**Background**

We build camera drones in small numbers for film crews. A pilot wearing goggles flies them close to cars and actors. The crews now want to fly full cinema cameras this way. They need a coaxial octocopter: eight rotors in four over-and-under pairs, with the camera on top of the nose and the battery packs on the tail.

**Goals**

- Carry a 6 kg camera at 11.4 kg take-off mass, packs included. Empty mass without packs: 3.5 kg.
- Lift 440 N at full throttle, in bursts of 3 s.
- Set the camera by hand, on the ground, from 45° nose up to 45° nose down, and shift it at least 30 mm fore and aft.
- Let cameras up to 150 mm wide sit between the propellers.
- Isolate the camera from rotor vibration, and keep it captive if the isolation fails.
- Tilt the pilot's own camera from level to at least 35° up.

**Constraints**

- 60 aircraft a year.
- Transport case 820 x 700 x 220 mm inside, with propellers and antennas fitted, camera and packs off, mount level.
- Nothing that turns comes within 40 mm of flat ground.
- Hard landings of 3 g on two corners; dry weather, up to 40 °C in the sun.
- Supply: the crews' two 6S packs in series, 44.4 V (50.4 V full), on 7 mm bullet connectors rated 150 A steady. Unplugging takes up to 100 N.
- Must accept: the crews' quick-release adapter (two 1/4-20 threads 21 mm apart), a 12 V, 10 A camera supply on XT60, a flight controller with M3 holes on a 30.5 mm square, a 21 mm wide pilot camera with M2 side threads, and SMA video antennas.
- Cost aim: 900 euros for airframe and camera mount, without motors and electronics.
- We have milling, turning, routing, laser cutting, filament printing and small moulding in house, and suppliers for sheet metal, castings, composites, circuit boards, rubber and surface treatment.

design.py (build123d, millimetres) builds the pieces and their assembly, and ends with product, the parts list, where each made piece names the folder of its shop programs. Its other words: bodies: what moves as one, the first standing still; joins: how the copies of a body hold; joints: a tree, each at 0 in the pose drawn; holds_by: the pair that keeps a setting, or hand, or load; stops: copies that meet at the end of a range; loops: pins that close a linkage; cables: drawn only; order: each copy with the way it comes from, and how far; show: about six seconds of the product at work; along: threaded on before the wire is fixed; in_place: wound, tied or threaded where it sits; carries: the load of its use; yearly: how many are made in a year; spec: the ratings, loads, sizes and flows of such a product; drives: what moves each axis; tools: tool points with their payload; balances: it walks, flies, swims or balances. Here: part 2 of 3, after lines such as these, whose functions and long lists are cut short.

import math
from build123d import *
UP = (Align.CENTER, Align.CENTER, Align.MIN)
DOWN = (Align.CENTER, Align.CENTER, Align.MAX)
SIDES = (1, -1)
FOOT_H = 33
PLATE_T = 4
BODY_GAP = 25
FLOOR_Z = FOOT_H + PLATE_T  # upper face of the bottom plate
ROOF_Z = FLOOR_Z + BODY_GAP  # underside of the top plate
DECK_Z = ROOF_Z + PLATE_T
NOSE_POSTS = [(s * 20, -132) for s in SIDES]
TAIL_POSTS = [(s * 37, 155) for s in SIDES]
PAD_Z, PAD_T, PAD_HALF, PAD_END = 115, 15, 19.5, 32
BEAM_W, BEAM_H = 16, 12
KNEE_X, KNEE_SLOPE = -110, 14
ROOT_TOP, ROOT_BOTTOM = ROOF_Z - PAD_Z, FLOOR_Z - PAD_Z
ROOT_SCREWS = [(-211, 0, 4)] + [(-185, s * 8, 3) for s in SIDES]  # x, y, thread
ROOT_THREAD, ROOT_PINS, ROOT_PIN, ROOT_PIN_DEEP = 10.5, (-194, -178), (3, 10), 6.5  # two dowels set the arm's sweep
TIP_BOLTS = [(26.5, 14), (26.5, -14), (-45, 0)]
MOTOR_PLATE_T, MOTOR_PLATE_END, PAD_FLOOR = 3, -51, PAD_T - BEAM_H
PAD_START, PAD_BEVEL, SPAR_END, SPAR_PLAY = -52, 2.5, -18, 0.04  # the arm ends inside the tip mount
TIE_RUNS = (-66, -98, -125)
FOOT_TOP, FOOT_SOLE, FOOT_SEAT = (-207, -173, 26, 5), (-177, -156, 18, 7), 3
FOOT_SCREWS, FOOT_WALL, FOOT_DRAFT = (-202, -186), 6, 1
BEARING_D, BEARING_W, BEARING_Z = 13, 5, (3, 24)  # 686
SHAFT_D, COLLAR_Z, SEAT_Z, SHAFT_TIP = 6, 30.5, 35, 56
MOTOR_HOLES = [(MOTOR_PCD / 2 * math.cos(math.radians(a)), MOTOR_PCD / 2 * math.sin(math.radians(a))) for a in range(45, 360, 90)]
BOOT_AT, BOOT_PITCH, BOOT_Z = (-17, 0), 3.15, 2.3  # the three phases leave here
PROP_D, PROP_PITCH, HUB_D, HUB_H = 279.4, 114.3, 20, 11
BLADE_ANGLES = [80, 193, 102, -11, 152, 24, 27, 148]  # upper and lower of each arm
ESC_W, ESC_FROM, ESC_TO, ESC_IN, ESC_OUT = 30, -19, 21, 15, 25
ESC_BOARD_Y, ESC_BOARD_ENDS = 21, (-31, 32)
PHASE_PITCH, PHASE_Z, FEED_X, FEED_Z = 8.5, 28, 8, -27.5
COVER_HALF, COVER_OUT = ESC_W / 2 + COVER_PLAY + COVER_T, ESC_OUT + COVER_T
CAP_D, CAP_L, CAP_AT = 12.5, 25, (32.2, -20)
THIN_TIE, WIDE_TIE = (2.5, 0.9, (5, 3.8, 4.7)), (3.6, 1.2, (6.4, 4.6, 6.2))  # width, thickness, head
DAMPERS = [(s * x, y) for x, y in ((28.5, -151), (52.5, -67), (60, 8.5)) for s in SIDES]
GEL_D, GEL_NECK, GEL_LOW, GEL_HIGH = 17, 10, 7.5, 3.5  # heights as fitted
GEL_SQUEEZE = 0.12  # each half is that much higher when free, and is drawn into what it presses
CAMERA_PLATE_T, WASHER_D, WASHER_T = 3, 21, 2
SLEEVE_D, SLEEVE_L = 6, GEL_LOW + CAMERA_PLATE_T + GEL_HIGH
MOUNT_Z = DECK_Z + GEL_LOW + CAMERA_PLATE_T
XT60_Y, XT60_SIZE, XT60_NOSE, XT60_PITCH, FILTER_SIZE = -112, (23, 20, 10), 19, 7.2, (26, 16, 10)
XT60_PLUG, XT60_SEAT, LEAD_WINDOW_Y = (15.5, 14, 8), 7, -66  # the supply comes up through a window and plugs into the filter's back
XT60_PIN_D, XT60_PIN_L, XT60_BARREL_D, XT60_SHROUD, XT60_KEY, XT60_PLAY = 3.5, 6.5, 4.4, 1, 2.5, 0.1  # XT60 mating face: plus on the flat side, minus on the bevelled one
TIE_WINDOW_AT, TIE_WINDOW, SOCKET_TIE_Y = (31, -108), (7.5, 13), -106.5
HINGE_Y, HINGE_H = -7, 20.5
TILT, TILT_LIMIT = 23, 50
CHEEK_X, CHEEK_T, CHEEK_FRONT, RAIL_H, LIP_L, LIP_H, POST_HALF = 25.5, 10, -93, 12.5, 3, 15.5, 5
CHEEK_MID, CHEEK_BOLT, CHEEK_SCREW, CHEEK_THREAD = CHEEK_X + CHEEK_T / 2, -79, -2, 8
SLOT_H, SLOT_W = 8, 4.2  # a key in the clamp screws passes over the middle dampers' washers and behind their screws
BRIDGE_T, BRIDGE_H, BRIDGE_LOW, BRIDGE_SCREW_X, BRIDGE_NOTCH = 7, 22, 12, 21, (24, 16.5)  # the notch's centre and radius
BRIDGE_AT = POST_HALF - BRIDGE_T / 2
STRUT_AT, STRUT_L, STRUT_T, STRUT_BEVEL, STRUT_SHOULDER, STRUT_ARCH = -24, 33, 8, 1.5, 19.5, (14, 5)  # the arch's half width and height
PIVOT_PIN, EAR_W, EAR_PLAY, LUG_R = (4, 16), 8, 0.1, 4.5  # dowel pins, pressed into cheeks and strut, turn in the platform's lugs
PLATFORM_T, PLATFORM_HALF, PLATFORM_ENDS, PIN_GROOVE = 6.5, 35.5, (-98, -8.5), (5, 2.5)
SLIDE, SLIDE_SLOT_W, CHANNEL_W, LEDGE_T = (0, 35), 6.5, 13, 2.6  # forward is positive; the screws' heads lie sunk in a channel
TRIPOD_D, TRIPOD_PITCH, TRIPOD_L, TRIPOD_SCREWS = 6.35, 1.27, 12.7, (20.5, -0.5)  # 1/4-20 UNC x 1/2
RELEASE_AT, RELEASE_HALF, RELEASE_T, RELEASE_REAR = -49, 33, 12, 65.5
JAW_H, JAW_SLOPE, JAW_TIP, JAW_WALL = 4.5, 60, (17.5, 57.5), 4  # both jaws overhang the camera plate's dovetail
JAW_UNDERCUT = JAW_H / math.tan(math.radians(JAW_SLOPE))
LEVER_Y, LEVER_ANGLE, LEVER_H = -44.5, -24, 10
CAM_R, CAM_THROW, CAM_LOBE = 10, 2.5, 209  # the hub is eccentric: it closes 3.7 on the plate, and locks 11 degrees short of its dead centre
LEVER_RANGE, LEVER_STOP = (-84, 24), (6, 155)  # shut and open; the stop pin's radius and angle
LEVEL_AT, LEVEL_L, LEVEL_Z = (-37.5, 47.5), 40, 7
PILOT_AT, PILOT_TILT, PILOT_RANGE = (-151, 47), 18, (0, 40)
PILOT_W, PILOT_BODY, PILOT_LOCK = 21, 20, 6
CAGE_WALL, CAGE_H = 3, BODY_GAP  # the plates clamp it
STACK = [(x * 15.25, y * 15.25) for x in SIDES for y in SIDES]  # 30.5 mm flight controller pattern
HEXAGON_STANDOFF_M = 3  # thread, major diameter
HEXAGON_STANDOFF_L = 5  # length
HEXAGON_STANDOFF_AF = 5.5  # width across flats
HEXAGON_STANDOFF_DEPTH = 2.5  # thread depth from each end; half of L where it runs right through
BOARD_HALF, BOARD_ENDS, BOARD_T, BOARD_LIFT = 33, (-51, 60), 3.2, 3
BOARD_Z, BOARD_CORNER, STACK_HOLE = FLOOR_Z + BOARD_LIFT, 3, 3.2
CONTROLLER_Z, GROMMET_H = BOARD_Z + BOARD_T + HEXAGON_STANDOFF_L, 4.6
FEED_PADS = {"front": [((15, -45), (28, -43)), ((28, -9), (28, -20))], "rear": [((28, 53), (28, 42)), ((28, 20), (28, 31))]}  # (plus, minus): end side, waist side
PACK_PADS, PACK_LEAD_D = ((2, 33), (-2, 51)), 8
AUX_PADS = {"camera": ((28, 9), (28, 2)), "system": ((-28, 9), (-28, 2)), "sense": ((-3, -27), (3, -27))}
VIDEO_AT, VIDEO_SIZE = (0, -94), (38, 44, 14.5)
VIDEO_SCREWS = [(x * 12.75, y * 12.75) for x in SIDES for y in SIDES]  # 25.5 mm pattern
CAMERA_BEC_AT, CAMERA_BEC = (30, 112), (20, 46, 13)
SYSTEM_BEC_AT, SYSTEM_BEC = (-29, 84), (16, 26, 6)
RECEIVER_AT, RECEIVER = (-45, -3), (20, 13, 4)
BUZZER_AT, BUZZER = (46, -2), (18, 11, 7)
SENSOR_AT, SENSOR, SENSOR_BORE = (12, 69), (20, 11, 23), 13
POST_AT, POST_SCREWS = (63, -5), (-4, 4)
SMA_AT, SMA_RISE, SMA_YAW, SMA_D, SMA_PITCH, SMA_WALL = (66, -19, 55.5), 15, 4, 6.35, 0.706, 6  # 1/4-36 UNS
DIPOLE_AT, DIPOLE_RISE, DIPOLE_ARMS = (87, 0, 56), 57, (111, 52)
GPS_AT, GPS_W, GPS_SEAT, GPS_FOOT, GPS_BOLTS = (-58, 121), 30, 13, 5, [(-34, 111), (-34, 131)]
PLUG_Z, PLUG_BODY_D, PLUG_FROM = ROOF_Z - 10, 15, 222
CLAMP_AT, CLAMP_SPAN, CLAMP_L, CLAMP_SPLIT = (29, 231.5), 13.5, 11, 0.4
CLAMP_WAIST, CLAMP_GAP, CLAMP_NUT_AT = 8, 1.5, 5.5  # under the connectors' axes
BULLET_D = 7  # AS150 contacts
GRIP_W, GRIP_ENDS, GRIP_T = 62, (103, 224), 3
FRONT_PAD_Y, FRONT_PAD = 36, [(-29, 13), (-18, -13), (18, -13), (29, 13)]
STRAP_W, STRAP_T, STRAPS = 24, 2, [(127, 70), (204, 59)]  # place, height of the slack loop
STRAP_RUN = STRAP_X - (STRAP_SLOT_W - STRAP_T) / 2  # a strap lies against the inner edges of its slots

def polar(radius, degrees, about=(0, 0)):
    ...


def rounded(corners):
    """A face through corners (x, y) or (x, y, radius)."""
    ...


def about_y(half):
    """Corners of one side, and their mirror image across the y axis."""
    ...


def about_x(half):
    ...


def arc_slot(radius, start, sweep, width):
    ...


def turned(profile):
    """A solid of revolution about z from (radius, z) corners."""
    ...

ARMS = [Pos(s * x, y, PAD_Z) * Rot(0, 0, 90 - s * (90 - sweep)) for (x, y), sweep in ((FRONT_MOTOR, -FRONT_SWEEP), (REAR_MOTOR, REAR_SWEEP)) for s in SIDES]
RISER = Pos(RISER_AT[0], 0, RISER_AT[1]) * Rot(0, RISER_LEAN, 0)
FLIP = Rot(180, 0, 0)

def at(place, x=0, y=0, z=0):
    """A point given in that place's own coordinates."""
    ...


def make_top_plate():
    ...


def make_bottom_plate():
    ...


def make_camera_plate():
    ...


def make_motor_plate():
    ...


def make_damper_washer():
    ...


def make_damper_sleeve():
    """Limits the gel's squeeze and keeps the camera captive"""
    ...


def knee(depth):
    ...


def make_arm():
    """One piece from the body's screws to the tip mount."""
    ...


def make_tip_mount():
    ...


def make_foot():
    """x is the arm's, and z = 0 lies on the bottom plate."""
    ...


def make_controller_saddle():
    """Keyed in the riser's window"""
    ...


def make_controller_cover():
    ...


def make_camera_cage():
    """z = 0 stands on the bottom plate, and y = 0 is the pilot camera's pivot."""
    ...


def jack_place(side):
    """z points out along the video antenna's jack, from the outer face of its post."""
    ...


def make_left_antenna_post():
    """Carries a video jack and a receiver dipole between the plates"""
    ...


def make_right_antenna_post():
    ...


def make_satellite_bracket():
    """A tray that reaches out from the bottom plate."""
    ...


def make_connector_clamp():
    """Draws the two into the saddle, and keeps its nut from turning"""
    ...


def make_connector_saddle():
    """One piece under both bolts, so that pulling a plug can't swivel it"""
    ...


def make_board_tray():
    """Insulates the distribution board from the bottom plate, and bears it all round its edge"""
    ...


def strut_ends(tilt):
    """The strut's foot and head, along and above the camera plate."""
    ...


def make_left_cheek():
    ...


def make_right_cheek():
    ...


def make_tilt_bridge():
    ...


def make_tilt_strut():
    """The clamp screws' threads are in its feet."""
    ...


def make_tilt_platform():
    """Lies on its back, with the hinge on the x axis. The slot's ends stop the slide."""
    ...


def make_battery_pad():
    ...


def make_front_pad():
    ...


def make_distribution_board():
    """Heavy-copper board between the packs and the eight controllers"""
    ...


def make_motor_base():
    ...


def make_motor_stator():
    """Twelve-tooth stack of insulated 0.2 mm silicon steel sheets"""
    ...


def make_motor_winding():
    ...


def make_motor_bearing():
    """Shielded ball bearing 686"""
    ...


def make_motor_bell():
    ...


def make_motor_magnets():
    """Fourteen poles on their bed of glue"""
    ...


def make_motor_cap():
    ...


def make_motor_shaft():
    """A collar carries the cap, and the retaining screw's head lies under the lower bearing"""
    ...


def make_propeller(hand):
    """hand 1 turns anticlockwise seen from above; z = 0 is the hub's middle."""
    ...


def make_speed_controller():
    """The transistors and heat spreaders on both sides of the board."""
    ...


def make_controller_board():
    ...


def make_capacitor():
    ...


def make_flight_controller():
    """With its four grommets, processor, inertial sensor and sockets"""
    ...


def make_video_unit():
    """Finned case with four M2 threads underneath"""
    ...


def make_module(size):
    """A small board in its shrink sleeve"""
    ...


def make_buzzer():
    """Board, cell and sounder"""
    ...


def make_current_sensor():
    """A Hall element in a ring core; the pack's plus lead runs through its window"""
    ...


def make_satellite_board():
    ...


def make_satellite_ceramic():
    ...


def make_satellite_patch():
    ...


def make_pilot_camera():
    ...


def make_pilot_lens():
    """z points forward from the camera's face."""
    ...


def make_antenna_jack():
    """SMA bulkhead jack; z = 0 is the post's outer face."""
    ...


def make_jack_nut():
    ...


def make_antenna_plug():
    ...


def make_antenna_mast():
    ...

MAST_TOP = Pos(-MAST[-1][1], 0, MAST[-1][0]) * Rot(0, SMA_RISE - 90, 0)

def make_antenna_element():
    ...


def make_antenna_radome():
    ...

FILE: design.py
def make_receiver_dipole():
    """The origin is the hub; the stem points to -x."""
    upper, lower = DIPOLE_ARMS
    with BuildPart() as dipole:
        with Locations(Rot(0, 90 - DIPOLE_RISE, 0)):
            add(turned([(0, -lower), (1.8, -lower), (1.8, 10 - lower), (1.1, 11 - lower), (1.1, -12), (3, -8), (3, 8), (1.1, 22), (1.1, upper - 17), (2.2, upper - 16),
                        (2.2, upper - 1), (1.4, upper), (0, upper)]))
        with Locations(Rot(0, -90, 0)):
            Cylinder(2, DIPOLE_AT[0] - POST_AT[0] + 5, align=UP)
    return dipole.part


def make_bullet_shell(nose_d, length):
    """z points rearward; the clamp grips the waist."""
    body, waist = PLUG_BODY_D / 2, CLAMP_AT[1] - PLUG_FROM
    front, rear = waist - CLAMP_L / 2 - 0.2, waist + CLAMP_L / 2 + 0.2
    return turned([(4.5, 0), (body + 0.5, 0), (body + 0.5, front), (body, front), (body, rear), (body + 0.8, rear), (body + 0.8, rear + 4), (nose_d / 2, rear + 5), (nose_d / 2, length),
                   (nose_d / 2 - 1.1, length), (nose_d / 2 - 1.1, rear + 5), (4.5, rear + 3)])


def make_ribbed_shell():
    """The black shell, with finger ribs on both sides."""
    nose_d = 16.5
    with BuildPart() as ribs:
        for z in (21, 22.6, 24.2, 25.8):
            add(turned([(nose_d / 2 - 0.5, z - 0.4), (nose_d / 2 + 0.35, z - 0.4), (nose_d / 2 + 0.35, z + 0.4), (nose_d / 2 - 0.5, z + 0.4)]))
        Box(2 * nose_d, 7, 60, mode=Mode.INTERSECT)
    with BuildPart() as shell:
        add(make_bullet_shell(nose_d, 30))
        add(ribs.part)
    return shell.part


def make_bullet_pin():
    return turned([(0, 3), (4.5, 3), (4.5, 16), (BULLET_D / 2, 16), (BULLET_D / 2, 29), (BULLET_D / 2 - 0.5, 29.5), (2.3, 29.5), (2.3, 20), (0, 20)])


def make_bullet_socket():
    with BuildPart() as socket:
        add(turned([(0, 3), (4.5, 3), (4.5, 35), (BULLET_D / 2 + 0.3, 35), (BULLET_D / 2, 34.5), (BULLET_D / 2, 21), (0, 21)]))
        with Locations((0, 0, 26)):
            Box(0.6, 10, 10, align=UP, mode=Mode.SUBTRACT)
    return socket.part


def plug_section(play=0):
    """An XT60's outline, which goes in one way round; plus lies at +x."""
    x, y, key = XT60_PLUG[0] / 2 + play, XT60_PLUG[2] / 2 + play, XT60_KEY + play / 2
    return rounded(about_x([(-x, key - y), (key - x, -y), (x, -y, 0.5)]))


def make_camera_socket():
    """XT60 in its flared shell, with a sleeved spike filter and an inlet behind; the mouth faces -y."""
    width, length, height = XT60_SIZE
    with BuildPart() as socket:
        extrude(rounded(about_y([(XT60_NOSE / 2, -length / 2), (XT60_NOSE / 2, -3, 6), (width / 2, 2, 3), (width / 2, length / 2)])), amount=height, dir=(0, 0, 1))
        chamfer(socket.faces().sort_by(Axis.Z)[-1].edges(), 0.6)
        with Locations((0, (length + FILTER_SIZE[1]) / 2)):
            add(make_module(FILTER_SIZE))
        with Locations(*[(s * 5, -4, height) for s in SIDES]):
            Hole(1.6, 0.4)
        for y, inward in ((-length / 2, 1), (length / 2 + FILTER_SIZE[1], -1)):
            extrude(Pos(0, y, height / 2) * Rot(90, 0, 0) * plug_section(XT60_PLAY - XT60_SHROUD), amount=XT60_SEAT, dir=(0, inward, 0), mode=Mode.SUBTRACT)
        with Locations(*[Pos(s * XT60_PITCH / 2, 0, height / 2) * Rot(90, 0, 0) for s in SIDES]):
            Cylinder(XT60_BARREL_D / 2, 3 * length, mode=Mode.SUBTRACT)
    return socket.part


def make_camera_contact():
    """A pin in the mouth and one in the inlet."""
    front, rear = XT60_SIZE[1] / 2 - XT60_SEAT, XT60_SEAT - XT60_SIZE[1] / 2 - FILTER_SIZE[1]
    pin, barrel, tip, tail = XT60_PIN_D / 2, XT60_BARREL_D / 2, front + XT60_PIN_L, rear - XT60_PIN_L
    return turned([(0, tail), (pin - 0.5, tail), (pin, tail + 0.5), (pin, rear), (barrel, rear), (barrel, front), (pin, front), (pin, tip - 0.3), (pin - 0.3, tip),
                   (1.2, tip), (1.2, tip - 4.5), (0, tip - 4.5)])


def make_camera_plug():
    """The live half is the female one, and its nose covers both contacts. z points into the socket"""
    with BuildPart() as plug:
        extrude(plug_section(-XT60_SHROUD), amount=XT60_SEAT, dir=(0, 0, -1))
        extrude(Plane.XY.offset(-XT60_SEAT) * plug_section(), amount=XT60_PLUG[1] - XT60_SEAT, dir=(0, 0, -1))
        with Locations(*[(s * XT60_PITCH / 2, 0) for s in SIDES]):
            Hole(XT60_BARREL_D / 2)
    return plug.part


def make_plug_contact():
    bore, barrel, mouth = XT60_PIN_D / 2, XT60_BARREL_D / 2, XT60_PIN_L - XT60_SEAT
    return turned([(0, -XT60_PLUG[1]), (barrel, -XT60_PLUG[1]), (barrel, mouth), (bore, mouth), (bore, -XT60_SEAT), (0, -XT60_SEAT)])


# Bought: quick release, gel bushings, straps and ties

def make_release_base():
    """Cam-lever adapter; z = 0 lies on the platform."""
    back, (tooth, tip) = RELEASE_REAR - JAW_WALL, JAW_TIP
    with BuildPart() as base:
        extrude(rounded(about_y([(6, -52, 6), (RELEASE_HALF, -37, 1), (RELEASE_HALF, RELEASE_REAR, 5)])), amount=RELEASE_T, dir=(0, 0, 1))
        with BuildSketch(Plane.XY.offset(RELEASE_T)):
            add(rounded(about_y([(27.5, back), (27.5, 31), (RELEASE_HALF, 31), (RELEASE_HALF, RELEASE_REAR, 5)])))
        extrude(amount=JAW_H)
        with BuildSketch(Plane.XY.offset(RELEASE_T)):  # side guides
            with Locations(*[(s * 29.5, 3.5) for s in SIDES]):
                RectangleRounded(4, 56, 1)
        extrude(amount=2.5)
        with BuildSketch(Plane.XY.offset(RELEASE_T)):
            with Locations(*[(s * 15, y) for s in SIDES for y in (-5, 26)]):
                RectangleRounded(13, 29, 2)
        extrude(amount=-1.2, mode=Mode.SUBTRACT)
        with BuildSketch(Plane.XY.offset(RELEASE_T)):  # the safety catch in its slot
            with Locations((0, -32.5)):
                RectangleRounded(24, 10, 1.5)
            with Locations((-4, -32)):
                Rectangle(8.5, 6.5, mode=Mode.SUBTRACT)
        extrude(amount=-2.5, mode=Mode.SUBTRACT)
        with BuildSketch(Plane.XY.offset(RELEASE_T)):  # wells under the rear jaw's teeth
            with Locations(*[(s * tooth, back - 7) for s in SIDES]):
                RectangleRounded(15, 14, 2)
        extrude(amount=-8, mode=Mode.SUBTRACT)
        with Locations((0, back, RELEASE_T)):
            Box(2 * tooth - 15, 11.5, 0.6, align=(Align.CENTER, Align.MAX, Align.MAX), mode=Mode.SUBTRACT)
        for s in SIDES:
            for z, reach in ((RELEASE_T, tip + JAW_UNDERCUT), (RELEASE_T + JAW_H, tip)):
                with BuildSketch(Plane.XY.offset(z)):
                    Polygon((s * tooth, reach), (s * tooth + 7.5, reach + JAW_WALL + 0.5), (s * tooth - 7.5, reach + JAW_WALL + 0.5), align=None)
            loft()
        with BuildSketch(Plane.XY.offset(2)):  # the level's shelf
            with Locations((LEVEL_AT[0] + 1, LEVEL_AT[1])):
                RectangleRounded(13, LEVEL_L + 2, 5)
        extrude(amount=LEVEL_Z - 2)
        with Locations((0, LEVER_Y, RELEASE_T)):
            Cylinder(3.5, LEVER_H - 1.5, align=UP)
        with Locations((*polar(*LEVER_STOP, (0, LEVER_Y)), RELEASE_T)):
            Cylinder(1.5, 3.5, align=UP)
        for y, d in zip(TRIPOD_SCREWS, (9.5, TRIPOD_D)):
            with Locations((0, y)):
                Hole(d / 2)
    return base.part


def make_release_bush():
    """3/8 to 1/4 inch thread bush."""
    with BuildPart() as bush:
        add(turned([(TRIPOD_D / 2, 0), (4.75, 0), (4.75, RELEASE_T), (6, RELEASE_T), (6, RELEASE_T + 0.4), (TRIPOD_D / 2, RELEASE_T + 0.4)]))
        with Locations((0, 0, RELEASE_T - 1)):
            Box(1, 9, 2, align=UP, mode=Mode.SUBTRACT)
    return bush.part


def make_release_lever():
    """The hub's undercut flank wedges the camera plate down, and back under the rear jaw."""
    (radius, angle), handle = LEVER_STOP, rounded([(0, -6), (36, -4.5, 4), (36, 4.5, 4), (0, 6)])
    with BuildPart() as lever:
        with BuildSketch(Plane.XY.offset(JAW_H)):
            with Locations(polar(CAM_THROW, CAM_LOBE)):
                Circle(CAM_R)
            add(handle)
        extrude(amount=LEVER_H - JAW_H)
        fillet(lever.faces().sort_by(Axis.Z)[-1].edges(), 0.8)
        extrude(handle, amount=JAW_H, dir=(0, 0, 1))
        with Locations(polar(CAM_THROW, CAM_LOBE)):
            Cone(CAM_R - JAW_UNDERCUT, CAM_R, JAW_H, align=UP)
        with BuildSketch():
            with Locations((30.5, 0)):
                SlotOverall(11, 8)
        extrude(amount=-8)
        with Locations((0, 0, LEVER_H)):
            CounterBoreHole(3.55, 7.1, 1.5)
        extrude(arc_slot(radius, angle - LEVER_ANGLE - LEVER_RANGE[1], LEVER_RANGE[1] - LEVER_RANGE[0], 3.06), amount=3.8, dir=(0, 0, 1), mode=Mode.SUBTRACT)
    return lever.part


def make_lever_screw():
    with BuildPart() as screw:
        add(turned([(0, 0), (7, 0), (7, 1.5), (5, 2.1), (0, 2.4)]))
        with Locations((0, 0, 1.2)):
            Box(15, 1, 2, rotation=(0, 0, -50), align=UP, mode=Mode.SUBTRACT)
    return screw.part


def make_spirit_level():
    with BuildPart() as level:
        with BuildSketch():
            SlotOverall(LEVEL_L, 9, rotation=90)
        extrude(amount=4)
        fillet(level.faces().sort_by(Axis.Z)[-1].edges(), 2.5)
        with Locations(*[(0, y, 3.7) for y in (-4, 4)]):
            Box(9, 0.4, 1, align=UP, mode=Mode.SUBTRACT)  # the bubble's ticks
    return level.part


def make_lower_gel():
    r, foot, top = GEL_D / 2, -GEL_SQUEEZE * GEL_LOW, GEL_LOW + CAMERA_PLATE_T
    return turned([(SLEEVE_D / 2, foot), (r - 0.6, foot), (r, 1.5), (r, GEL_LOW - 1.5), (r - 0.6, GEL_LOW), (GEL_NECK / 2, GEL_LOW), (GEL_NECK / 2, top), (SLEEVE_D / 2, top)])


def make_upper_gel():
    r, top = GEL_D / 2, (1 + GEL_SQUEEZE) * GEL_HIGH
    return turned([(SLEEVE_D / 2, 0), (r - 0.6, 0), (r, 1), (r, GEL_HIGH - 1), (r - 0.6, top), (SLEEVE_D / 2, top)])


def strap_line(height):
    """The slack loop above the deck, from the +x slot over to the other; y = 0 is the deck."""
    bow = [(STRAP_RUN, 1), (45, 0.27 * height), (51, 0.52 * height), (44, 0.76 * height), (20, 0.92 * height), (-5, height), (-28, 0.96 * height), (-44, 0.8 * height),
           (-51, 0.5 * height), (-47, 0.24 * height), (-STRAP_RUN, 1)]
    return Edge.make_spline([Vector(p) for p in bow], [Vector(0, 1), Vector(0, -1)])


def band(line, side, start=0, end=1):
    """Points that run beside a line."""
    steps = [start + (end - start) * k / 30 for k in range(31)]
    return [line @ t + (line % t).cross(Vector(0, 0, 1)) * side for t in steps]


def make_battery_strap(height):
    half, line = STRAP_T / 2, strap_line(height)
    with BuildPart() as strap:
        with BuildSketch(Plane.XZ):
            for side, mode in ((half, Mode.ADD), (-half, Mode.SUBTRACT)):
                edge, under = band(line, side), -PLATE_T - half - side
                with BuildLine():
                    Spline(*edge)
                    Polyline(edge[-1], (-STRAP_RUN - side, under), (STRAP_RUN + side, under), edge[0])
                make_face(mode=mode)
        extrude(amount=STRAP_W / 2, both=True)
        with BuildSketch(Plane.XZ):  # the tail, doubled back through the buckle
            inner, outer = band(line, 0, 0.22, 0.8), band(line, half + 1.6, 0.22, 0.8)
            with BuildLine():
                Spline(*inner)
                Spline(*outer)
                Line(inner[0], outer[0])
                Line(inner[-1], outer[-1])
            make_face()
        extrude(amount=STRAP_W / 2 - 0.5, both=True)
    return strap.part


def buckle_place(y, height):
    line = strap_line(height)
    point, way = line @ 0.17, line % 0.17
    return Plane((point.X, y, DECK_Z + point.Y), x_dir=(0, 1, 0), z_dir=(way.X, 0, way.Y)).location


def make_strap_buckle():
    with BuildPart() as buckle:
        with BuildSketch():
            RectangleRounded(STRAP_W + 5, STRAP_T + 5.4, 3)
            Rectangle(STRAP_W, STRAP_T + 0.6, mode=Mode.SUBTRACT)
        extrude(amount=1.5, both=True)
        chamfer(buckle.faces().filter_by(Axis.Z).edges().filter_by(lambda e: abs(e.center().X) > STRAP_W / 2 + 0.5 or abs(e.center().Y) > 3), 0.8)
    return buckle.part


def make_tie(size, inside, place):
    """A cable tie drawn round the corners given, in xy; its head stands at that place."""
    width, thickness, head = size
    with BuildPart() as tie:
        with BuildSketch():
            Polygon(*inside, align=None)
            offset(amount=thickness)
            Polygon(*inside, align=None, mode=Mode.SUBTRACT)
        extrude(amount=width / 2, both=True)
        with Locations(place):
            Box(*head, align=(Align.CENTER, Align.MAX, Align.CENTER))
    return tie.part


def make_arm_tie():
    x, y = BEAM_W / 2, BEAM_H / 2
    return make_tie(THIN_TIE, about_y([(x + 0.5, -y), (x + 3.4, -y + 1), (x + 3.4, y - 1), (x + 0.5, y)]), Pos(4, -y - 0.3))


def make_controller_tie():
    return make_tie(WIDE_TIE, about_y([(COVER_HALF, -COVER_OUT), (COVER_HALF, COVER_OUT)]), Pos(-COVER_HALF - 0.3, 22) * Rot(0, 0, -90))


def make_socket_tie():
    width, _, height = XT60_SIZE
    x = TIE_WINDOW_AT[0] - TIE_WINDOW[0] / 2
    return make_tie(THIN_TIE, about_y([(x, -CAMERA_PLATE_T), (x, 0.2), (width / 2, height)]), Pos(12, -CAMERA_PLATE_T - 0.3))


# Bought: fasteners

def make_screw(d, length, head, key, socket, top):
    """head: (radius, z) corners from the shank round to the top."""
    with BuildPart() as screw:
        add(turned([(0, -length), (0.39 * d, -length), (d / 2, 0.12 * d - length), *head, (0, top)]))
        with BuildSketch(Plane.XY.offset(top)):
            RegularPolygon(key / 2, 6, major_radius=False)
        extrude(amount=-socket, mode=Mode.SUBTRACT)
    return screw.part


def make_button_screw(d, length):
    r, k, key = {3: (2.85, 1.65, 2), 4: (3.8, 2.2, 2.5), TRIPOD_D: (5.55, 3.35, 4)}[d]
    return make_screw(d, length, [(d / 2, 0), (r, 0), (r, 0.15 * k), (0.91 * r, 0.4 * k), (0.7 * r, 0.75 * k), (0.43 * r, k)], key, 0.6 * k, k)


def make_cap_screw(d, length):
    r, key = {2: (1.9, 1.5), 3: (2.75, 2.5)}[d]
    return make_screw(d, length, [(d / 2, 0), (r, 0), (r, 0.9 * d), (r - 0.1 * d, d)], key, 0.55 * d, d)


def make_dowel_pin(d, length):
    """ISO 8734; its lead is at z = 0."""
    r, lead = d / 2, {3: 0.5, 4: 0.63}[d]
    with BuildPart() as pin:
        add(turned([(0, 0), (r - lead * math.tan(math.radians(15)), 0), (r, lead), (r, length), (0, length)]))
        fillet(pin.edges().filter_by(GeomType.CIRCLE).sort_by(Axis.Z)[-1], 0.08 * d)
    return pin.part


def make_hexagon_standoff_standoff():
    up = (Align.CENTER, Align.CENTER, Align.MIN)
    with BuildPart() as standoff:
        Cylinder(0.59 * HEXAGON_STANDOFF_AF, HEXAGON_STANDOFF_L, align=up)
        chamfer(standoff.edges().filter_by(GeomType.CIRCLE), 0.08 * HEXAGON_STANDOFF_AF)  # turned ends, which cut the hexagon's corners
        with BuildSketch():
            RegularPolygon(HEXAGON_STANDOFF_AF / 2, 6, major_radius=False, rotation=30)
        extrude(amount=HEXAGON_STANDOFF_L, mode=Mode.INTERSECT)
        with Locations((0, 0, 0), (0, 0, HEXAGON_STANDOFF_L - HEXAGON_STANDOFF_DEPTH)):
            Cylinder(HEXAGON_STANDOFF_M / 2, HEXAGON_STANDOFF_DEPTH, align=up, mode=Mode.SUBTRACT)  # threads, at their major diameter
    return standoff.part


def make_standoff():
    with BuildPart() as standoff:
        with BuildSketch():
            RegularPolygon(5.5 / 2, 6, major_radius=False)
            Circle(3 / 2, mode=Mode.SUBTRACT)
        extrude(amount=BODY_GAP)
    return standoff.part


def make_nut(d, flats, body, crown):
    """A hexagon with a turned collar or flange."""
    with BuildPart() as nut:
        with BuildSketch():
            RegularPolygon(flats / 2, 6, major_radius=False)
        extrude(amount=body)
        add(turned([(0, 0), (flats / 2, 0), (0.59 * flats, 0.06 * flats), (0.59 * flats, body - 0.06 * flats), (flats / 2, body), (0, body)]), mode=Mode.INTERSECT)
        add(turned(crown))
        Hole(d / 2)
    return nut.part


def make_lock_nut(d):
    flats, body, height = {3: (5.5, 2.4, 4), 4: (7, 3.2, 5)}[d]
    return make_nut(d, flats, body, [(0, body), (0.47 * flats, body), (0.47 * flats, height - 0.5), (0.4 * flats, height), (0, height)])


def make_propeller_nut():
    return make_nut(SHAFT_D, 10, 6, [(0, 0), (7.1, 0), (7.1, 1.1), (4.8, 2.1), (0, 2.1)])


def make_tube(outside, bore, length):
    with BuildPart() as tube:
        Cylinder(outside / 2, length, align=UP)
        Hole(bore / 2)
    return tube.part


def make_insert():
    with BuildPart() as insert:
        Cylinder(2, 4, align=DOWN)
        Hole(3 / 2)
    return insert.part


# Places

def upright(x, y, z, side=1):
    """For a flat piece that stands lengthwise, its thickness running outward."""
    return Plane((x, y, z), x_dir=(0, side, 0), z_dir=(side, 0, 0)).location


MOTORS = [arm * seat for arm in ARMS for seat in (Pos(), Pos(0, 0, -PAD_T) * FLIP)]  # upper and lower of each arm
HANDS = [1, -1, -1, 1, -1, 1, 1, -1]  # 1 turns anticlockwise seen from above
PROPS = [Pos(at(motor, z=SEAT_Z + HUB_H / 2)) * Rot(0, 0, angle) for motor, angle in zip(MOTORS, BLADE_ANGLES)]
FLANKS = [flank * s for flank in (-1, 1, 1, -1) for s in SIDES]  # an upper motor's wires run on its arm's nose or tail side, a lower motor's on the waist side
ESCS = [ARMS[n // 2] * RISER * Rot(0, 0, 90 - 90 * flank) for n, flank in enumerate(FLANKS)]  # each feeds the motor of its number
BEAM_TIES = [Pos(x, 0, -BEAM_H / 2) if x > KNEE_X else Pos(knee(BEAM_H / 2)[0], 0, -BEAM_H / 2) * Rot(0, -KNEE_SLOPE, 0) * Pos(x - KNEE_X, 0, 0) for x in TIE_RUNS]
MOUNT = Pos(0, HINGE_Y, MOUNT_Z)
CRADLE = MOUNT * Pos(0, 0, HINGE_H) * Rot(-TILT, 0, 0)
STRUT_FOOT, STRUT_HEAD = strut_ends(TILT)
STRUT = MOUNT * Pos(0, *STRUT_FOOT) * Rot(math.degrees(math.asin((STRUT_HEAD[1] - SLOT_H) / STRUT_L)), 0, 0)
RELEASE = CRADLE * Pos(0, RELEASE_AT, PLATFORM_T)
LEVER = RELEASE * Pos(0, LEVER_Y, RELEASE_T)
PILOT = Pos(0, *PILOT_AT) * Rot(-PILOT_TILT, 0, 0)
PILOT_SEATS = [PILOT * upright(s * (PILOT_W / 2 + 0.1 + CAGE_WALL), y, 0, s) for s in SIDES for y in (0, PILOT_LOCK)]
JACKS = [jack_place(s) for s in SIDES]
DIPOLES = [Pos(s * DIPOLE_AT[0], *DIPOLE_AT[1:]) * Rot(0, 0, 90 - s * 90) for s in SIDES]
POST_FEET = [(s * POST_AT[0], POST_AT[1] + y) for s in SIDES for y in POST_SCREWS]
GPS = Pos(*GPS_AT, FLOOR_Z + GPS_SEAT)
SOCKET = Pos(0, XT60_Y, MOUNT_Z)
INLET = SOCKET * Pos(0, XT60_SIZE[1] / 2 + FILTER_SIZE[1] - XT60_SEAT, XT60_SIZE[2] / 2) * Rot(90, 0, 0)
BLACK_PLUGS, RED_PLUGS = ([Pos(s * (CLAMP_AT[0] + k * CLAMP_SPAN), PLUG_FROM, PLUG_Z) * Rot(-90, 0, 0) for s in SIDES] for k in SIDES)
CLAMPS = [Pos(s * CLAMP_AT[0], CLAMP_AT[1], PLUG_Z) * Rot(-90, 0, 0) for s in SIDES]
ROOT_TOPS, ROOT_BOTTOMS = ({d: [arm * Pos(x, y, z) * turn for arm in ARMS for x, y, size in ROOT_SCREWS if size == d] for d in (3, 4)}
                           for z, turn in ((ROOT_TOP + PLATE_T, Pos()), (ROOT_BOTTOM - PLATE_T, FLIP)))
FOOT_SEATS = [arm * Pos(x, 0, ROOT_BOTTOM - PLATE_T - FOOT_SEAT) * FLIP for arm in ARMS for x in FOOT_SCREWS]


def under(points, z=FOOT_H):
    return [Pos(x, y, z) * FLIP for x, y in points]


def over(points, z=DECK_Z):
    return [Pos(x, y, z) for x, y in points]


if __name__ == "__main__":
    arm, tip_mount, motor_plate = make_arm(), make_tip_mount(), make_motor_plate()
    foot, saddle, cover = make_foot(), make_controller_saddle(), make_controller_cover()
    base, stator, winding, bearing = make_motor_base(), make_motor_stator(), make_motor_winding(), make_motor_bearing()
    bell, magnets, cap, shaft = make_motor_bell(), make_motor_magnets(), make_motor_cap(), make_motor_shaft()
    propellers, propeller_nut = {hand: make_propeller(hand) for hand in SIDES}, make_propeller_nut()
    controller, controller_board, capacitor = make_speed_controller(), make_controller_board(), make_capacitor()
    arm_tie, controller_tie, clamp, plug_contact = make_arm_tie(), make_controller_tie(), make_connector_clamp(), make_plug_contact()
    sleeve, washer, lower_gel, upper_gel = make_damper_sleeve(), make_damper_washer(), make_lower_gel(), make_upper_gel()
    jack, jack_nut, plug, mast = make_antenna_jack(), make_jack_nut(), make_antenna_plug(), make_antenna_mast()
    element, radome, dipole, buckle = make_antenna_element(), make_antenna_radome(), make_receiver_dipole(), make_strap_buckle()
    black, red, pin, socket, contact = make_ribbed_shell(), make_bullet_shell(14.5, 36), make_bullet_pin(), make_bullet_socket(), make_camera_contact()
    button = {size: make_button_screw(*size) for size in ((3, 8), (3, 10), (3, 12), (3, 16), (3, 20), (3, 25), (4, 10), (4, 12), (4, 22), (TRIPOD_D, TRIPOD_L))}
    socket_head = {size: make_cap_screw(*size) for size in ((2, 6), (2, 8), (3, 8))}
    root_pin, pivot_pin, insert = make_dowel_pin(*ROOT_PIN), make_dowel_pin(*PIVOT_PIN), make_insert()
    nut3, nut4, standoff, stack_spacer = make_lock_nut(3), make_lock_nut(4), make_standoff(), make_hexagon_standoff_standoff()
    foot_washer, clamp_washer, nylon_washer, spring_washer = make_tube(7, 3.2, 0.5), make_tube(9, 4.3, 0.8), make_tube(5, 2.2, 0.3), make_tube(12, 6.4, 0.5)
    assembly = Compound(children=[
        Pos(0, 0, FOOT_H) * make_bottom_plate(),  # Bottom plate-1
        Pos(0, 0, ROOF_Z) * make_top_plate(),  # Top plate-1
        *[p * arm for p in ARMS],  # Arm
        *[p * Pos(x, 0, ROOT_BOTTOM + ROOT_PIN_DEEP) * FLIP * root_pin for p in ARMS for x in ROOT_PINS],  # Root pin
        *[p * tip_mount for p in ARMS],  # Tip mount
        *[p * Pos(0, 0, -MOTOR_PLATE_T) * motor_plate for p in ARMS],  # Motor plate
        *[p * Pos(0, 0, ROOT_BOTTOM - PLATE_T) * foot for p in ARMS],  # Foot
        *[p * button[4, 12] for p in ROOT_TOPS[4]],  # Root top screw M4
        *[p * button[3, 12] for p in ROOT_TOPS[3]],  # Root top screw M3
        *[p * button[4, 12] for p in ROOT_BOTTOMS[4]],  # Root bottom screw M4
        *[p * button[3, 12] for p in ROOT_BOTTOMS[3]],  # Root bottom screw M3
        *[p * foot_washer for p in FOOT_SEATS],  # Foot washer
        *[p * Pos(0, 0, 0.5) * button[3, 16] for p in FOOT_SEATS],  # Foot screw M3
        *[p * standoff for p in over(NOSE_POSTS + TAIL_POSTS, FLOOR_Z)],  # Standoff
        *[p * button[3, 10] for p in under(NOSE_POSTS + TAIL_POSTS) + over(NOSE_POSTS + TAIL_POSTS)],  # Standoff screw
        *[p * Pos(x, y) * button[3, 20] for p in ARMS for x, y in TIP_BOLTS],  # Tip bolt
        *[p * Pos(x, y, -PAD_T) * FLIP * nut3 for p in ARMS for x, y in TIP_BOLTS],  # Tip nut
        *[p * base for p in MOTORS],  # Motor base
        *[p * stator for p in MOTORS],  # Motor stator
        *[p * winding for p in MOTORS],  # Motor winding
        *[p * Pos(0, 0, z) * bearing for p in MOTORS for z in BEARING_Z],  # Motor bearing
        *[p * bell for p in MOTORS],  # Motor bell
        *[p * magnets for p in MOTORS],  # Motor magnets
        *[p * cap for p in MOTORS],  # Motor cap
        *[p * shaft for p in MOTORS],  # Motor shaft
        *[p * Pos(x, y, -t) * FLIP * socket_head[3, 8] for p, t in zip(MOTORS, (MOTOR_PLATE_T, PAD_FLOOR) * 4) for x, y in MOTOR_HOLES],  # Motor screw
        *[p * propellers[1] for p, hand in zip(PROPS, HANDS) if hand > 0],  # Propeller CCW
        *[p * propellers[-1] for p, hand in zip(PROPS, HANDS) if hand < 0],  # Propeller CW
        *[p * Pos(0, 0, SEAT_Z + HUB_H) * propeller_nut for p in MOTORS],  # Propeller nut
        *[p * saddle for p in ESCS],  # Controller saddle
        *[p * controller for p in ESCS],  # Speed controller
        *[p * controller_board for p in ESCS],  # Speed controller board
        *[p * cover for p in ESCS],  # Controller cover
        *[p * Pos(0, *CAP_AT) * Rot(0, -s * 90, 0) * capacitor for p, s in zip(ESCS, FLANKS)],  # Capacitor
        *[p * RISER * Pos(0, 0, 2) * controller_tie for p in ARMS],  # Controller tie
        *[p * tie * upright(0, 0, 0) * arm_tie for p in ARMS for tie in BEAM_TIES],  # Arm tie
        Pos(0, 0, FLOOR_Z) * make_board_tray(),  # Board tray-1

        Pos(0, 0, BOARD_Z) * make_distribution_board(),  # Distribution board-1
        *[p * stack_spacer for p in over(STACK, BOARD_Z + BOARD_T)],  # Stack spacer
        Pos(0, 0, CONTROLLER_Z) * make_flight_controller(),  # Flight controller-1
        *[p * button[3, 25] for p in under(STACK)],  # Stack bolt
        *[p * nut3 for p in over(STACK, CONTROLLER_Z + GROMMET_H)],  # Stack nut
        Pos(*VIDEO_AT, FLOOR_Z) * make_video_unit(),  # Video unit-1
        *[Pos(*VIDEO_AT) * p * socket_head[2, 8] for p in under(VIDEO_SCREWS)],  # Video screw
        Pos(*CAMERA_BEC_AT, FLOOR_Z) * make_module(CAMERA_BEC),  # Camera regulator-1
        Pos(*SYSTEM_BEC_AT, FLOOR_Z) * make_module(SYSTEM_BEC),  # System regulator-1
        Pos(*RECEIVER_AT, FLOOR_Z) * make_module(RECEIVER),  # Receiver-1
        Pos(*BUZZER_AT, FLOOR_Z) * make_buzzer(),  # Buzzer-1
        Pos(*SENSOR_AT, FLOOR_Z) * make_current_sensor(),  # Current sensor-1
        Pos(*GPS_AT, FLOOR_Z) * make_satellite_bracket(),  # Satellite bracket-1
        *[p * button[3, 16] for p in under(GPS_BOLTS)],  # Bracket bolt
        *[p * nut3 for p in over(GPS_BOLTS, FLOOR_Z + GPS_FOOT)],  # Bracket nut
        GPS * make_satellite_board(),  # Satellite module-1
        GPS * make_satellite_ceramic(),  # Satellite ceramic-1
        GPS * make_satellite_patch(),  # Satellite patch-1
        Pos(0, PILOT_AT[0], FLOOR_Z) * make_camera_cage(),  # Camera cage-1
        PILOT * make_pilot_camera(),  # Pilot camera-1
        PILOT * Pos(0, -PILOT_BODY / 2) * Rot(90, 0, 0) * make_pilot_lens(),  # Pilot lens-1
        *[p * nylon_washer for p in PILOT_SEATS],  # Pilot washer
        *[p * Pos(0, 0, 0.3) * socket_head[2, 6] for p in PILOT_SEATS],  # Pilot screw
        Pos(*POST_AT, FLOOR_Z) * make_left_antenna_post(),  # Left antenna post-1
        Pos(-POST_AT[0], POST_AT[1], FLOOR_Z) * make_right_antenna_post(),  # Right antenna post-1
        *[p * insert for p in under(POST_FEET, FLOOR_Z)],  # Post insert
        *[p * button[3, 8] for p in under(POST_FEET)],  # Post screw
        *[p * jack for p in JACKS],  # Antenna jack
        *[p * jack_nut for p in JACKS],  # Jack nut
        *[p * plug for p in JACKS],  # Antenna plug
        *[p * mast for p in JACKS],  # Antenna mast
        *[p * MAST_TOP * element for p in JACKS],  # Antenna element
        *[p * MAST_TOP * radome for p in JACKS],  # Antenna radome
        *[p * dipole for p in DIPOLES],  # Receiver dipole
        Pos(0, CLAMP_AT[1], PLUG_Z) * Rot(90, 0, 0) * make_connector_saddle(),  # Connector saddle-1
        *[p * clamp for p in CLAMPS],  # Connector clamp
        *[p * button[3, 25] for p in over([(s * CLAMP_AT[0], CLAMP_AT[1]) for s in SIDES])],  # Connector bolt
        *[p * nut3 for p in under([(s * CLAMP_AT[0], CLAMP_AT[1]) for s in SIDES], PLUG_Z - CLAMP_NUT_AT)],  # Connector nut
        *[p * black for p in BLACK_PLUGS],  # Minus shell
        *[p * pin for p in BLACK_PLUGS],  # Minus contact
        *[p * red for p in RED_PLUGS],  # Plus shell
        *[p * socket for p in RED_PLUGS],  # Plus contact
        Pos(0, sum(GRIP_ENDS) / 2, DECK_Z) * make_battery_pad(),  # Battery pad-1
        Pos(0, FRONT_PAD_Y, DECK_Z) * make_front_pad(),  # Front pad-1
        Pos(0, STRAPS[0][0], DECK_Z) * make_battery_strap(STRAPS[0][1]),  # Front strap-1
        Pos(0, STRAPS[1][0], DECK_Z) * make_battery_strap(STRAPS[1][1]),  # Rear strap-1
        *[buckle_place(*strap) * buckle for strap in STRAPS],  # Strap buckle
        *[p * sleeve for p in over(DAMPERS)],  # Damper sleeve
        *[p * button[3, 10] for p in under(DAMPERS, ROOF_Z)],  # Sleeve screw
        *[p * lower_gel for p in over(DAMPERS)],  # Lower gel
        *[p * upper_gel for p in over(DAMPERS, MOUNT_Z)],  # Upper gel
        *[p * washer for p in over(DAMPERS, DECK_Z + SLEEVE_L)],  # Damper washer
        *[p * socket_head[3, 8] for p in over(DAMPERS, DECK_Z + SLEEVE_L + WASHER_T)],  # Damper screw
        Pos(0, 0, MOUNT_Z - CAMERA_PLATE_T) * make_camera_plate(),  # Camera plate-1
        SOCKET * make_camera_socket(),  # Camera socket-1
        *[SOCKET * Pos(s * XT60_PITCH / 2, 0, XT60_SIZE[2] / 2) * Rot(90, 0, 0) * contact for s in SIDES],  # Camera contact
        INLET * make_camera_plug(),  # Camera plug-1
        *[INLET * Pos(s * XT60_PITCH / 2, 0) * plug_contact for s in SIDES],  # Camera plug contact
        Pos(0, SOCKET_TIE_Y, MOUNT_Z) * Rot(90, 0, 0) * make_socket_tie(),  # Socket tie-1
        MOUNT * upright(CHEEK_X, 0, 0) * make_left_cheek(),  # Left cheek-1
        MOUNT * upright(-CHEEK_X, 0, 0, -1) * make_right_cheek(),  # Right cheek-1
        MOUNT * Pos(0, POST_HALF) * Rot(90, 0, 0) * make_tilt_bridge(),  # Tilt bridge-1
        *[MOUNT * Pos(s * CHEEK_MID, CHEEK_BOLT, RAIL_H) * button[4, 22] for s in SIDES],  # Cheek bolt
        *[MOUNT * Pos(s * CHEEK_MID, CHEEK_BOLT, -CAMERA_PLATE_T) * FLIP * nut4 for s in SIDES],  # Cheek nut
        *[MOUNT * Pos(s * CHEEK_MID, CHEEK_SCREW, -CAMERA_PLATE_T) * FLIP * button[4, 10] for s in SIDES],  # Cheek screw
        *[MOUNT * Pos(s * BRIDGE_SCREW_X, BRIDGE_AT, -CAMERA_PLATE_T) * FLIP * button[3, 10] for s in SIDES],  # Bridge screw
        *[MOUNT * upright(s * (CHEEK_X + CHEEK_T - PIVOT_PIN[1]), 0, HINGE_H, s) * pivot_pin for s in SIDES],  # Hinge pin
        CRADLE * Rot(0, 180, 0) * make_tilt_platform(),  # Tilt platform-1
        STRUT * make_tilt_strut(),  # Tilt strut-1
        *[STRUT * upright(s * (CHEEK_X - PIVOT_PIN[1]), STRUT_L, 0, s) * pivot_pin for s in SIDES],  # Strut pin
        *[STRUT * upright(s * (CHEEK_X + CHEEK_T), 0, 0, s) * clamp_washer for s in SIDES],  # Tilt clamp washer
        *[STRUT * upright(s * (CHEEK_X + CHEEK_T + 0.8), 0, 0, s) * button[4, 22] for s in SIDES],  # Tilt clamp screw
        RELEASE * make_release_base(),  # Quick release base-1
        RELEASE * Pos(0, TRIPOD_SCREWS[0]) * make_release_bush(),  # Quick release bush-1
        RELEASE * Pos(*LEVEL_AT, LEVEL_Z) * make_spirit_level(),  # Spirit level-1
        LEVER * Rot(0, 0, LEVER_ANGLE) * make_release_lever(),  # Release lever-1
        LEVER * Pos(0, 0, LEVER_H - 1.5) * make_lever_screw(),  # Lever screw-1
        *[RELEASE * Pos(0, y, -LEDGE_T) * FLIP * spring_washer for y in TRIPOD_SCREWS],  # Slide washer
        *[RELEASE * Pos(0, y, -LEDGE_T - 0.5) * FLIP * button[TRIPOD_D, TRIPOD_L] for y in TRIPOD_SCREWS],  # Slide screw
    ])


# Wiring. Rails:
#   pack    44.4 V (50.4 V full) from two 6S packs in series at the tail connectors, without switch or fuse: a twisted 6 AWG pair to the 500 A distribution board.
#           A hover at 11.4 kg takes 60 A. The flight controller reads a Hall sensor on the plus lead and holds the eight throttles to the connectors' steady 150 A, with bursts
#           of up to 460 A for 3 s in 30: these warm a lead by 18 K and a contact by 22 K
#   camera  12 V, 10 A from the camera regulator, behind a 5 A fuse: 18 AWG round the top plate's edge, to a keyed plug in the back of the XT60 socket
#   system  9 V, 3 A from the system regulator, behind a 2 A fuse, to the flight controller and the video unit; the flight controller makes 5 V, 2 A from it
# Motors 1 to 8: each has its 120 A controller of the same number, 12 AWG from the board, three 16 AWG phases, and a twisted pair from the flight controller's
# output of that number. They have no brake or encoder: the controllers read back EMF and brake electrically.
# Flight controller's inputs: receiver (its radio switch disarms all eight motors, as does a lost link), satellite module with compass (corrected for the pack current),
# the current sensor, pack voltage from the board's divider, and its own gyro and barometer. It drives the buzzer and the video unit's display. The pilot camera has its lead to the video unit.
# The heavy leads are soldered to the board on a hot plate before it is fitted, and the feeds' other ends to the controllers' pads, outside the body.

def cable(d, colour, points):
    return {"d": d, "finish": colour + " rubber", "through": [p if isinstance(p[0], str) else ["frame", list(p)] for p in points]}


def cores(d, colours, points, across):
    """Wires that run side by side."""
    colours = colours.split()
    return [cable(d, colour, [tuple(Vector(p) + Vector(across) * d * (k - (len(colours) - 1) / 2)) for p in points]) for k, colour in enumerate(colours)]


PHASE_CLIMB = [[(-49, 11, 1.9), (-40, 5.4, 2.3), (-32, -0.6, 2.3)], [(-48, 14, -0.4), (-40, 10.8, 2.3), (-32, 3.6, 2.3)],
               [(-47, 14.8, -3.6), (-39, 15.4, 1.4), (-32, 8.4, 2.5)]]  # over the tip mount's edge; z from the motor's seat


def phase_wire(number, k):
    """k counts the controller's terminals outward."""
    arm, side, up = ARMS[number // 2], FLANKS[number], SIDES[number % 2]
    seat, lane = (up - 1) * PAD_T / 2, up * k * BOOT_PITCH
    terminal = [at(arm * RISER, k * PHASE_PITCH + lean, side * y, z) for lean, y, z in ((0, 23.5, PHASE_Z + 1.5), (2.2 - 0.6 * k, 19.6, 35.5 - 0.7 * k))]
    beam = [at(arm * tie, dx, side * (BEAM_W / 2 + 1.65), -3.1 * k) for tie, dx in ((BEAM_TIES[2], 0), (BEAM_TIES[1], -8), (BEAM_TIES[1], 8), (BEAM_TIES[0], 0))]
    climb = PHASE_CLIMB[up * k + 1] + [(BOOT_AT[0] - 8, lane + 0.5, BOOT_Z), (BOOT_AT[0] - 4, lane, BOOT_Z)]
    pad = [(PAD_START - 5, side * 12.1, -BEAM_H / 2 - 3.1 * k + up * 2.6 - 0.8)] + [(x, side * y, seat + up * z) for x, y, z in climb]
    return cable(3, "black", terminal + beam + [at(arm, *p) for p in pad])


def capacitor_lead(number, plus):
    """From the capacitor's sealed end, which faces the body, to its controller's supply pad. Every controller has plus at -x."""
    end, (y, z) = -FLANKS[number], CAP_AT
    if plus == (end > 0):
        run = [(CAP_L / 2, y, z + 2.5), (18.5, y, z), (19, y - 1, z - 7), (11, 27.5, FEED_Z - 3), (-FEED_X, ESC_BOARD_Y + 1.2, FEED_Z - 1.5)]
    else:
        run = [(CAP_L / 2, y, z - 2.5), (16, y - 1, z - 4.5), (14, 27, FEED_Z + 0.5), (FEED_X, ESC_BOARD_Y + 1.2, FEED_Z)]
    return cable(0.8, "red" if plus else "black", [at(ESCS[number], end * x, *rest) for x, *rest in run])


def feed_wire(number, plus):
    """From a controller's lower pads, along the arm's root, to the distribution board."""
    arm, side, right = ARMS[number // 2], FLANKS[number], SIDES[number // 2 % 2]
    x, y = FEED_PADS["front" if number < 4 else "rear"][number % 2][not plus]
    lane, height = (side * 24, (43.5 if number in (1, 3) else 47) - PAD_Z) if plus else (side * 18.4, 44 - PAD_Z)  # two pass under the antenna posts
    start = at(ESCS[number], -FEED_X if plus else FEED_X, 23.9 if plus else 18.1, FEED_Z - 1.2)
    bend = (-194, lane, height) if plus == (side > 0) else (-182, lane, 41 - PAD_Z)
    return cable(4, "red" if plus else "black", [start, at(arm, *bend), at(arm, -212, lane, height), (right * x, y, BOARD_Z + BOARD_T + 2.1)])


def signal_pair(number):
    arm, side = ARMS[number // 2], FLANKS[number]
    run = [at(arm * RISER, x, side * y, ESC_FROM - 3) for x, y in ((-FEED_X, 19.3), (-14, 14.2))] + [at(arm, x, side * 13.5, z - PAD_Z) for x, z in ((-194, 55.5), (-218, 54))]
    x, y, _ = run[-1]
    socket = (math.copysign(18, x), math.copysign(5 if abs(y) > 35 else 2, y), CONTROLLER_Z + 4.6)
    return cores(0.9, "white black", run + [(math.copysign(29, x), socket[1] * (3.5 if abs(y) > 35 else 1.5), socket[2]), socket], (0, 0, 1))


TWIST_AT, TWIST_ENDS = (3.5, 49), (75, 150)  # the pack's leads make one turn round each other beside the compass
CAMERA_LEAD = [(32, 72, 52), (22, 50, 58), (-10, 34, 60), (-38, 18, 58.5), (-58, 15, 52.5), *[(x, 21, z) for x, z in (polar(9, angle, (-73, 59.5)) for angle in range(270, 89, -45))],
               (-62, 23, 67.8), (-48, 22, 67.4), (-30, 13, 67.4), (-13, -8, 67.4), (-3, -32, 67.4), (0, -50, 67.5), (0, -60, 70), (0, -65, 75)]  # slack for the gel's travel


def pack_lead(plus):
    """From the board to the first pack's plus, or the second pack's minus."""
    (x, z), (start, end), side = TWIST_AT, TWIST_ENDS, SIDES[not plus]
    twist = [(x + dx, start + (end - start) * k / 8, z + dz) for k in range(1, 8) for dx, dz in [polar(side * (PACK_LEAD_D / 2 + 0.1), 45 * k)]]
    head = [(10, 51, 47.2), (*SENSOR_AT, FLOOR_Z + SENSOR[2] / 2)] if plus else [(-3.2, SENSOR_AT[1], 48.5)]
    tail = [(5, 188.5, 47.5), (15.5, 215, 51.5)] if plus else [(-7, 170.5, 48), (-27, 189.5, 43), (-42, 215, 51.5)]
    pad = (*PACK_PADS[not plus], BOARD_Z + BOARD_T + PACK_LEAD_D / 2)
    return cable(PACK_LEAD_D, "red" if plus else "black", [pad, *head, *twist, *tail, (side * CLAMP_AT[0] - CLAMP_SPAN, PLUG_FROM + 3, PLUG_Z)])


def series_bridge():
    """Bows forward over the first pack's plus lead."""
    (x, y), radius = (CLAMP_SPAN, 218), CLAMP_AT[0]
    bow = [(*polar(radius, angle, (x, y)), 55.7) for angle in range(210, 331, 30)]
    return cable(PACK_LEAD_D, "red", [(x - radius, PLUG_FROM + 3, PLUG_Z), (x - radius, y, 53.5), *bow, (x + radius, y, 53.5), (x + radius, PLUG_FROM + 3, PLUG_Z)])


def harness():
    pad, socket = BOARD_Z + BOARD_T, CONTROLLER_Z + 4.6
    wires = [phase_wire(n, k) for n in range(8) for k in (-1, 0, 1)]
    wires += [lead(n, plus) for lead in (feed_wire, capacitor_lead) for n in range(8) for plus in (True, False)] + [wire for n in range(8) for wire in signal_pair(n)]
    wires += [pack_lead(True), pack_lead(False), series_bridge()]
    for k, colour in enumerate(("red", "black")):
        camera, system, lane = AUX_PADS["camera"][k], AUX_PADS["system"][k], SIDES[k]
        bec_y, x = CAMERA_BEC_AT[1] - CAMERA_BEC[1] / 2, CAMERA_BEC_AT[0]
        wires += [
            cable(2, colour, [(*camera, pad + 1), (27 - 2 * k, 15, 49 + k), (23 - 2.5 * k, 36, 52), (26.5 - 2.5 * k, 60, 51), (x - 2 - 3 * k, 78, 46), (x - 3 - 3 * k, bec_y, 44)]),
            cable(1.4, colour, [(*system, pad + 0.7), (2 * k - 27, 15, 49 + k), (2 * k - 21, 36, 51), (2 * k - 24, 55, 50), (3 * k - 29, 64, 43),
                                (3 * k - 29, SYSTEM_BEC_AT[1] - SYSTEM_BEC[1] / 2, 40)]),
            cable(2.4, colour, [(x + 2 + 3 * k, bec_y, 47), *[(u + lane * math.copysign(1.3, z - ROOF_Z) * (u > -35), v + lane * 1.3 * (v > -40), z) for u, v, z in CAMERA_LEAD],
                                at(INLET, lane * 2.8, -1.7, -XT60_PLUG[1] - 6.5), at(INLET, lane * XT60_PITCH / 2, 0, -XT60_PLUG[1])]),
        ]
    video_rear = VIDEO_AT[1] + VIDEO_SIZE[1] / 2
    wires += [
        *cores(1.4, "red black", [(-33, SYSTEM_BEC_AT[1] - SYSTEM_BEC[1] / 2, 41), (-33, 63, 46), (-24, 48, 54), (-8, 30, 55), (-4, 18, socket)], (1, 0, 0)),
        *[cable(1, colour, [(x, y, pad + 0.5), (x, y - 5, pad + 1.5), (0.8 * x, y - 7.5, pad + 5.5), (x / 2 - 2, y - 3.5, pad + 9.5), (x / 4 - 3, -18, socket)])
          for (x, y), colour in zip(AUX_PADS["sense"], ("yellow", "black"))],
        *cores(1, "red black white grey", [(4, -18, socket), (6, -40, 53), (6, -60, 48), (6, video_rear, 45)], (1, 0, 0)),
        *cores(0.9, "red black yellow white", [(RECEIVER_AT[0] + RECEIVER[0] / 2, -1, 39.5), (-34.2, -1, 44), (-29, 0, 50), (-24, 0, 53), (-18, 0, socket)], (0, 1, 0)),
        *cores(0.9, "red black green", [(SENSOR_AT[0] + 1, SENSOR_AT[1] - SENSOR[1] / 2, 57), (13, 50, 55), (10, 32, 54.5), (6, 24, socket + 0.5), (6, 18, socket + 1)], (1, 0, 0)),
        *cores(0.9, "red black orange", [(BUZZER_AT[0] - BUZZER[0] / 2, -1, 42.5), (32, -0.5, 47), (25, 0, 52.5), (18, 0, socket)], (0, 1, 0)),
        *cores(0.9, "red black green white blue yellow", [(GPS_AT[0], GPS_AT[1] - GPS_W / 2, FLOOR_Z + GPS_SEAT + 1.5), (-55, 98, 53), (-42, 86, 56), (-22, 58, 58), (0, 34, 57), (3, 18, socket)],
               (1, 0, 0)),
        cable(2, "black", [["pilot camera", list(at(PILOT, 0, PILOT_BODY / 2, 4))], (0, -134, 52), (0, -125, 51), (0, VIDEO_AT[1] - VIDEO_SIZE[1] / 2, 47)]),
        cable(1.2, "grey", [(RECEIVER_AT[0] - 4, RECEIVER_AT[1] + 3, FLOOR_Z + RECEIVER[2]), (-48, 0, 49), (-51, 0, 55), (5 - POST_AT[0], *DIPOLE_AT[1:])]),
        cable(1.2, "grey", [(RECEIVER_AT[0] + 2, RECEIVER_AT[1], FLOOR_Z + RECEIVER[2]), (-40, -3, 52), (-25, -5, 57), (-4, -5, 56.5), (25, -5, 57), (46, -1, 56.5),
                            (POST_AT[0] - 5, *DIPOLE_AT[1:])]),
    ]
    wires += [cable(1.8, "grey", [(s * 14, video_rear, 48), (s * 17, -58, 53), (s * 32, -36, 57), (s * 44, -22.5, 55.5), at(jack, z=-SMA_WALL - 6)]) for s, jack in zip(SIDES, JACKS)]
    return wires


def copies(name, first, last=None):
    return [f"{name}-{n}" for n in range(first, (last or first) + 1)]


def nth(name, index, each=1):
    """The copies that belong to one arm, motor or side."""
    return copies(name, index * each + 1, (index + 1) * each)


def put(names, way=(0, 0, 1), travel=40):
    return {"put": names, "from": list(way), "travel": travel}


def way(place, x=0, y=0, z=0):
    return list((place * Pos(x, y, z)).position - place.position)


def thread(male, d, pitch, start, end):
    return {"male": male, "d": d, "pitch": pitch, "from": list(start), "to": list(end)}


def made(folder, material, finish, **more):
    return {"folder": folder, "material": material, "finish": finish, **more}


def bought(name, material, finish, grams, **more):
    return {"bought": name, "material": material, "finish": finish, "grams": grams, **more}


def steel(name, finish="stainless steel"):
    return {"bought": name, "finish": finish}


STILL = ("Motor base", "Motor stator", "Motor winding")
TURNING = ("Motor bell", "Motor magnets", "Motor cap", "Motor shaft")
ROTORS = [f"{level} {end} {side} rotor" for end in ("front", "rear") for side in ("left", "right") for level in ("upper", "lower")]
PROPELLERS = [f"Propeller {'CCW' if hand > 0 else 'CW'}-{HANDS[:n + 1].count(hand)}" for n, hand in enumerate(HANDS)]
QUICK_RELEASE = ["Quick release base-1", "Quick release bush-1", "Spirit level-1", "Lever screw-1"]
SATELLITE = ["Satellite module-1", "Satellite ceramic-1", "Satellite patch-1"]
ANTENNA = ("Antenna plug", "Antenna mast", "Antenna element", "Antenna radome")
POSTS, CHEEKS = ("Left antenna post-1", "Right antenna post-1"), ("Left cheek-1", "Right cheek-1")
BELOW = (0, 0, -1)
TAPED = [*zip(copies("Speed controller", 1, 8), copies("Controller saddle", 1, 8)), ("Satellite module-1", "Satellite bracket-1"), ("Camera socket-1", "Camera plate-1"),
         *[(f"{name}-1", "Bottom plate-1") for name in ("Camera regulator", "System regulator", "Receiver", "Buzzer", "Current sensor")]]
TAPPED = {"Motor screw": sorted(copies("Motor base", 1, 8) * 4), "Foot screw M3": sorted(copies("Arm", 1, 4) * 2),
          **{f"Root {face} screw M{d}": sorted(copies("Arm", 1, 4) * count) for face in ("top", "bottom") for d, count in ((4, 1), (3, 2))},
          "Standoff screw": copies("Standoff", 1, 4) * 2, "Sleeve screw": copies("Damper sleeve", 1, 6), "Damper screw": copies("Damper sleeve", 1, 6),
          "Cheek screw": CHEEKS, "Bridge screw": ["Tilt bridge-1"] * 2, "Video screw": ["Video unit-1"] * 4, "Post screw": copies("Post insert", 1, 4),
          "Pilot screw": ["Pilot camera-1"] * 4, "Jack nut": copies("Antenna jack", 1, 2)}  # what each copy screws to, where there is no lock nut or spring washer
LOCKED = [(f"{name}-{n}", nut) for name, nuts in TAPPED.items() for n, nut in enumerate(nuts, 1)]


def motor_unit(n):
    return [f"{name}-{n + 1}" for name in STILL + TURNING] + nth("Motor bearing", n, 2)


def arm_steps(k):
    steps = [{"put": nth("Arm", k)}, put(nth("Root pin", k, 2), BELOW),
             {"group": f"lower motor {k + 1}", "steps": [{"put": nth("Tip mount", k)}, put(motor_unit(2 * k + 1), BELOW), put(nth("Motor screw", 2 * k + 1, 4))]},
             put([f"@lower motor {k + 1}"], BELOW),
             {"group": f"upper motor {k + 1}", "steps": [{"put": nth("Motor plate", k)}, put(motor_unit(2 * k)), put(nth("Motor screw", 2 * k, 4), BELOW)]},
             put([f"@upper motor {k + 1}"]), put(nth("Tip bolt", k, 3)), put(nth("Tip nut", k, 3), BELOW)]
    for n in (2 * k, 2 * k + 1):
        out = way(ESCS[n], y=1)
        steps += [put(nth("Controller saddle", n), out), put(nth("Speed controller", n) + nth("Speed controller board", n), out), put(nth("Controller cover", n), out),
                  put(nth("Capacitor", n), out)]
    return [{"group": f"arm {k + 1}", "steps": steps + [{"put": nth("Controller tie", k) + nth("Arm tie", k, 3), "in_place": "tied"}]}, put([f"@arm {k + 1}"], travel=60),
            put(nth("Root bottom screw M4", k) + nth("Root bottom screw M3", k, 2), BELOW)]


def post_steps(k):
    out = way(JACKS[k], z=1)
    return [{"group": f"post {k + 1}", "steps": [{"put": [POSTS[k]]}, put(nth("Post insert", k, 2), BELOW), put(nth("Antenna jack", k), [-v for v in out]), put(nth("Jack nut", k), out)]},
            put([f"@post {k + 1}"])]
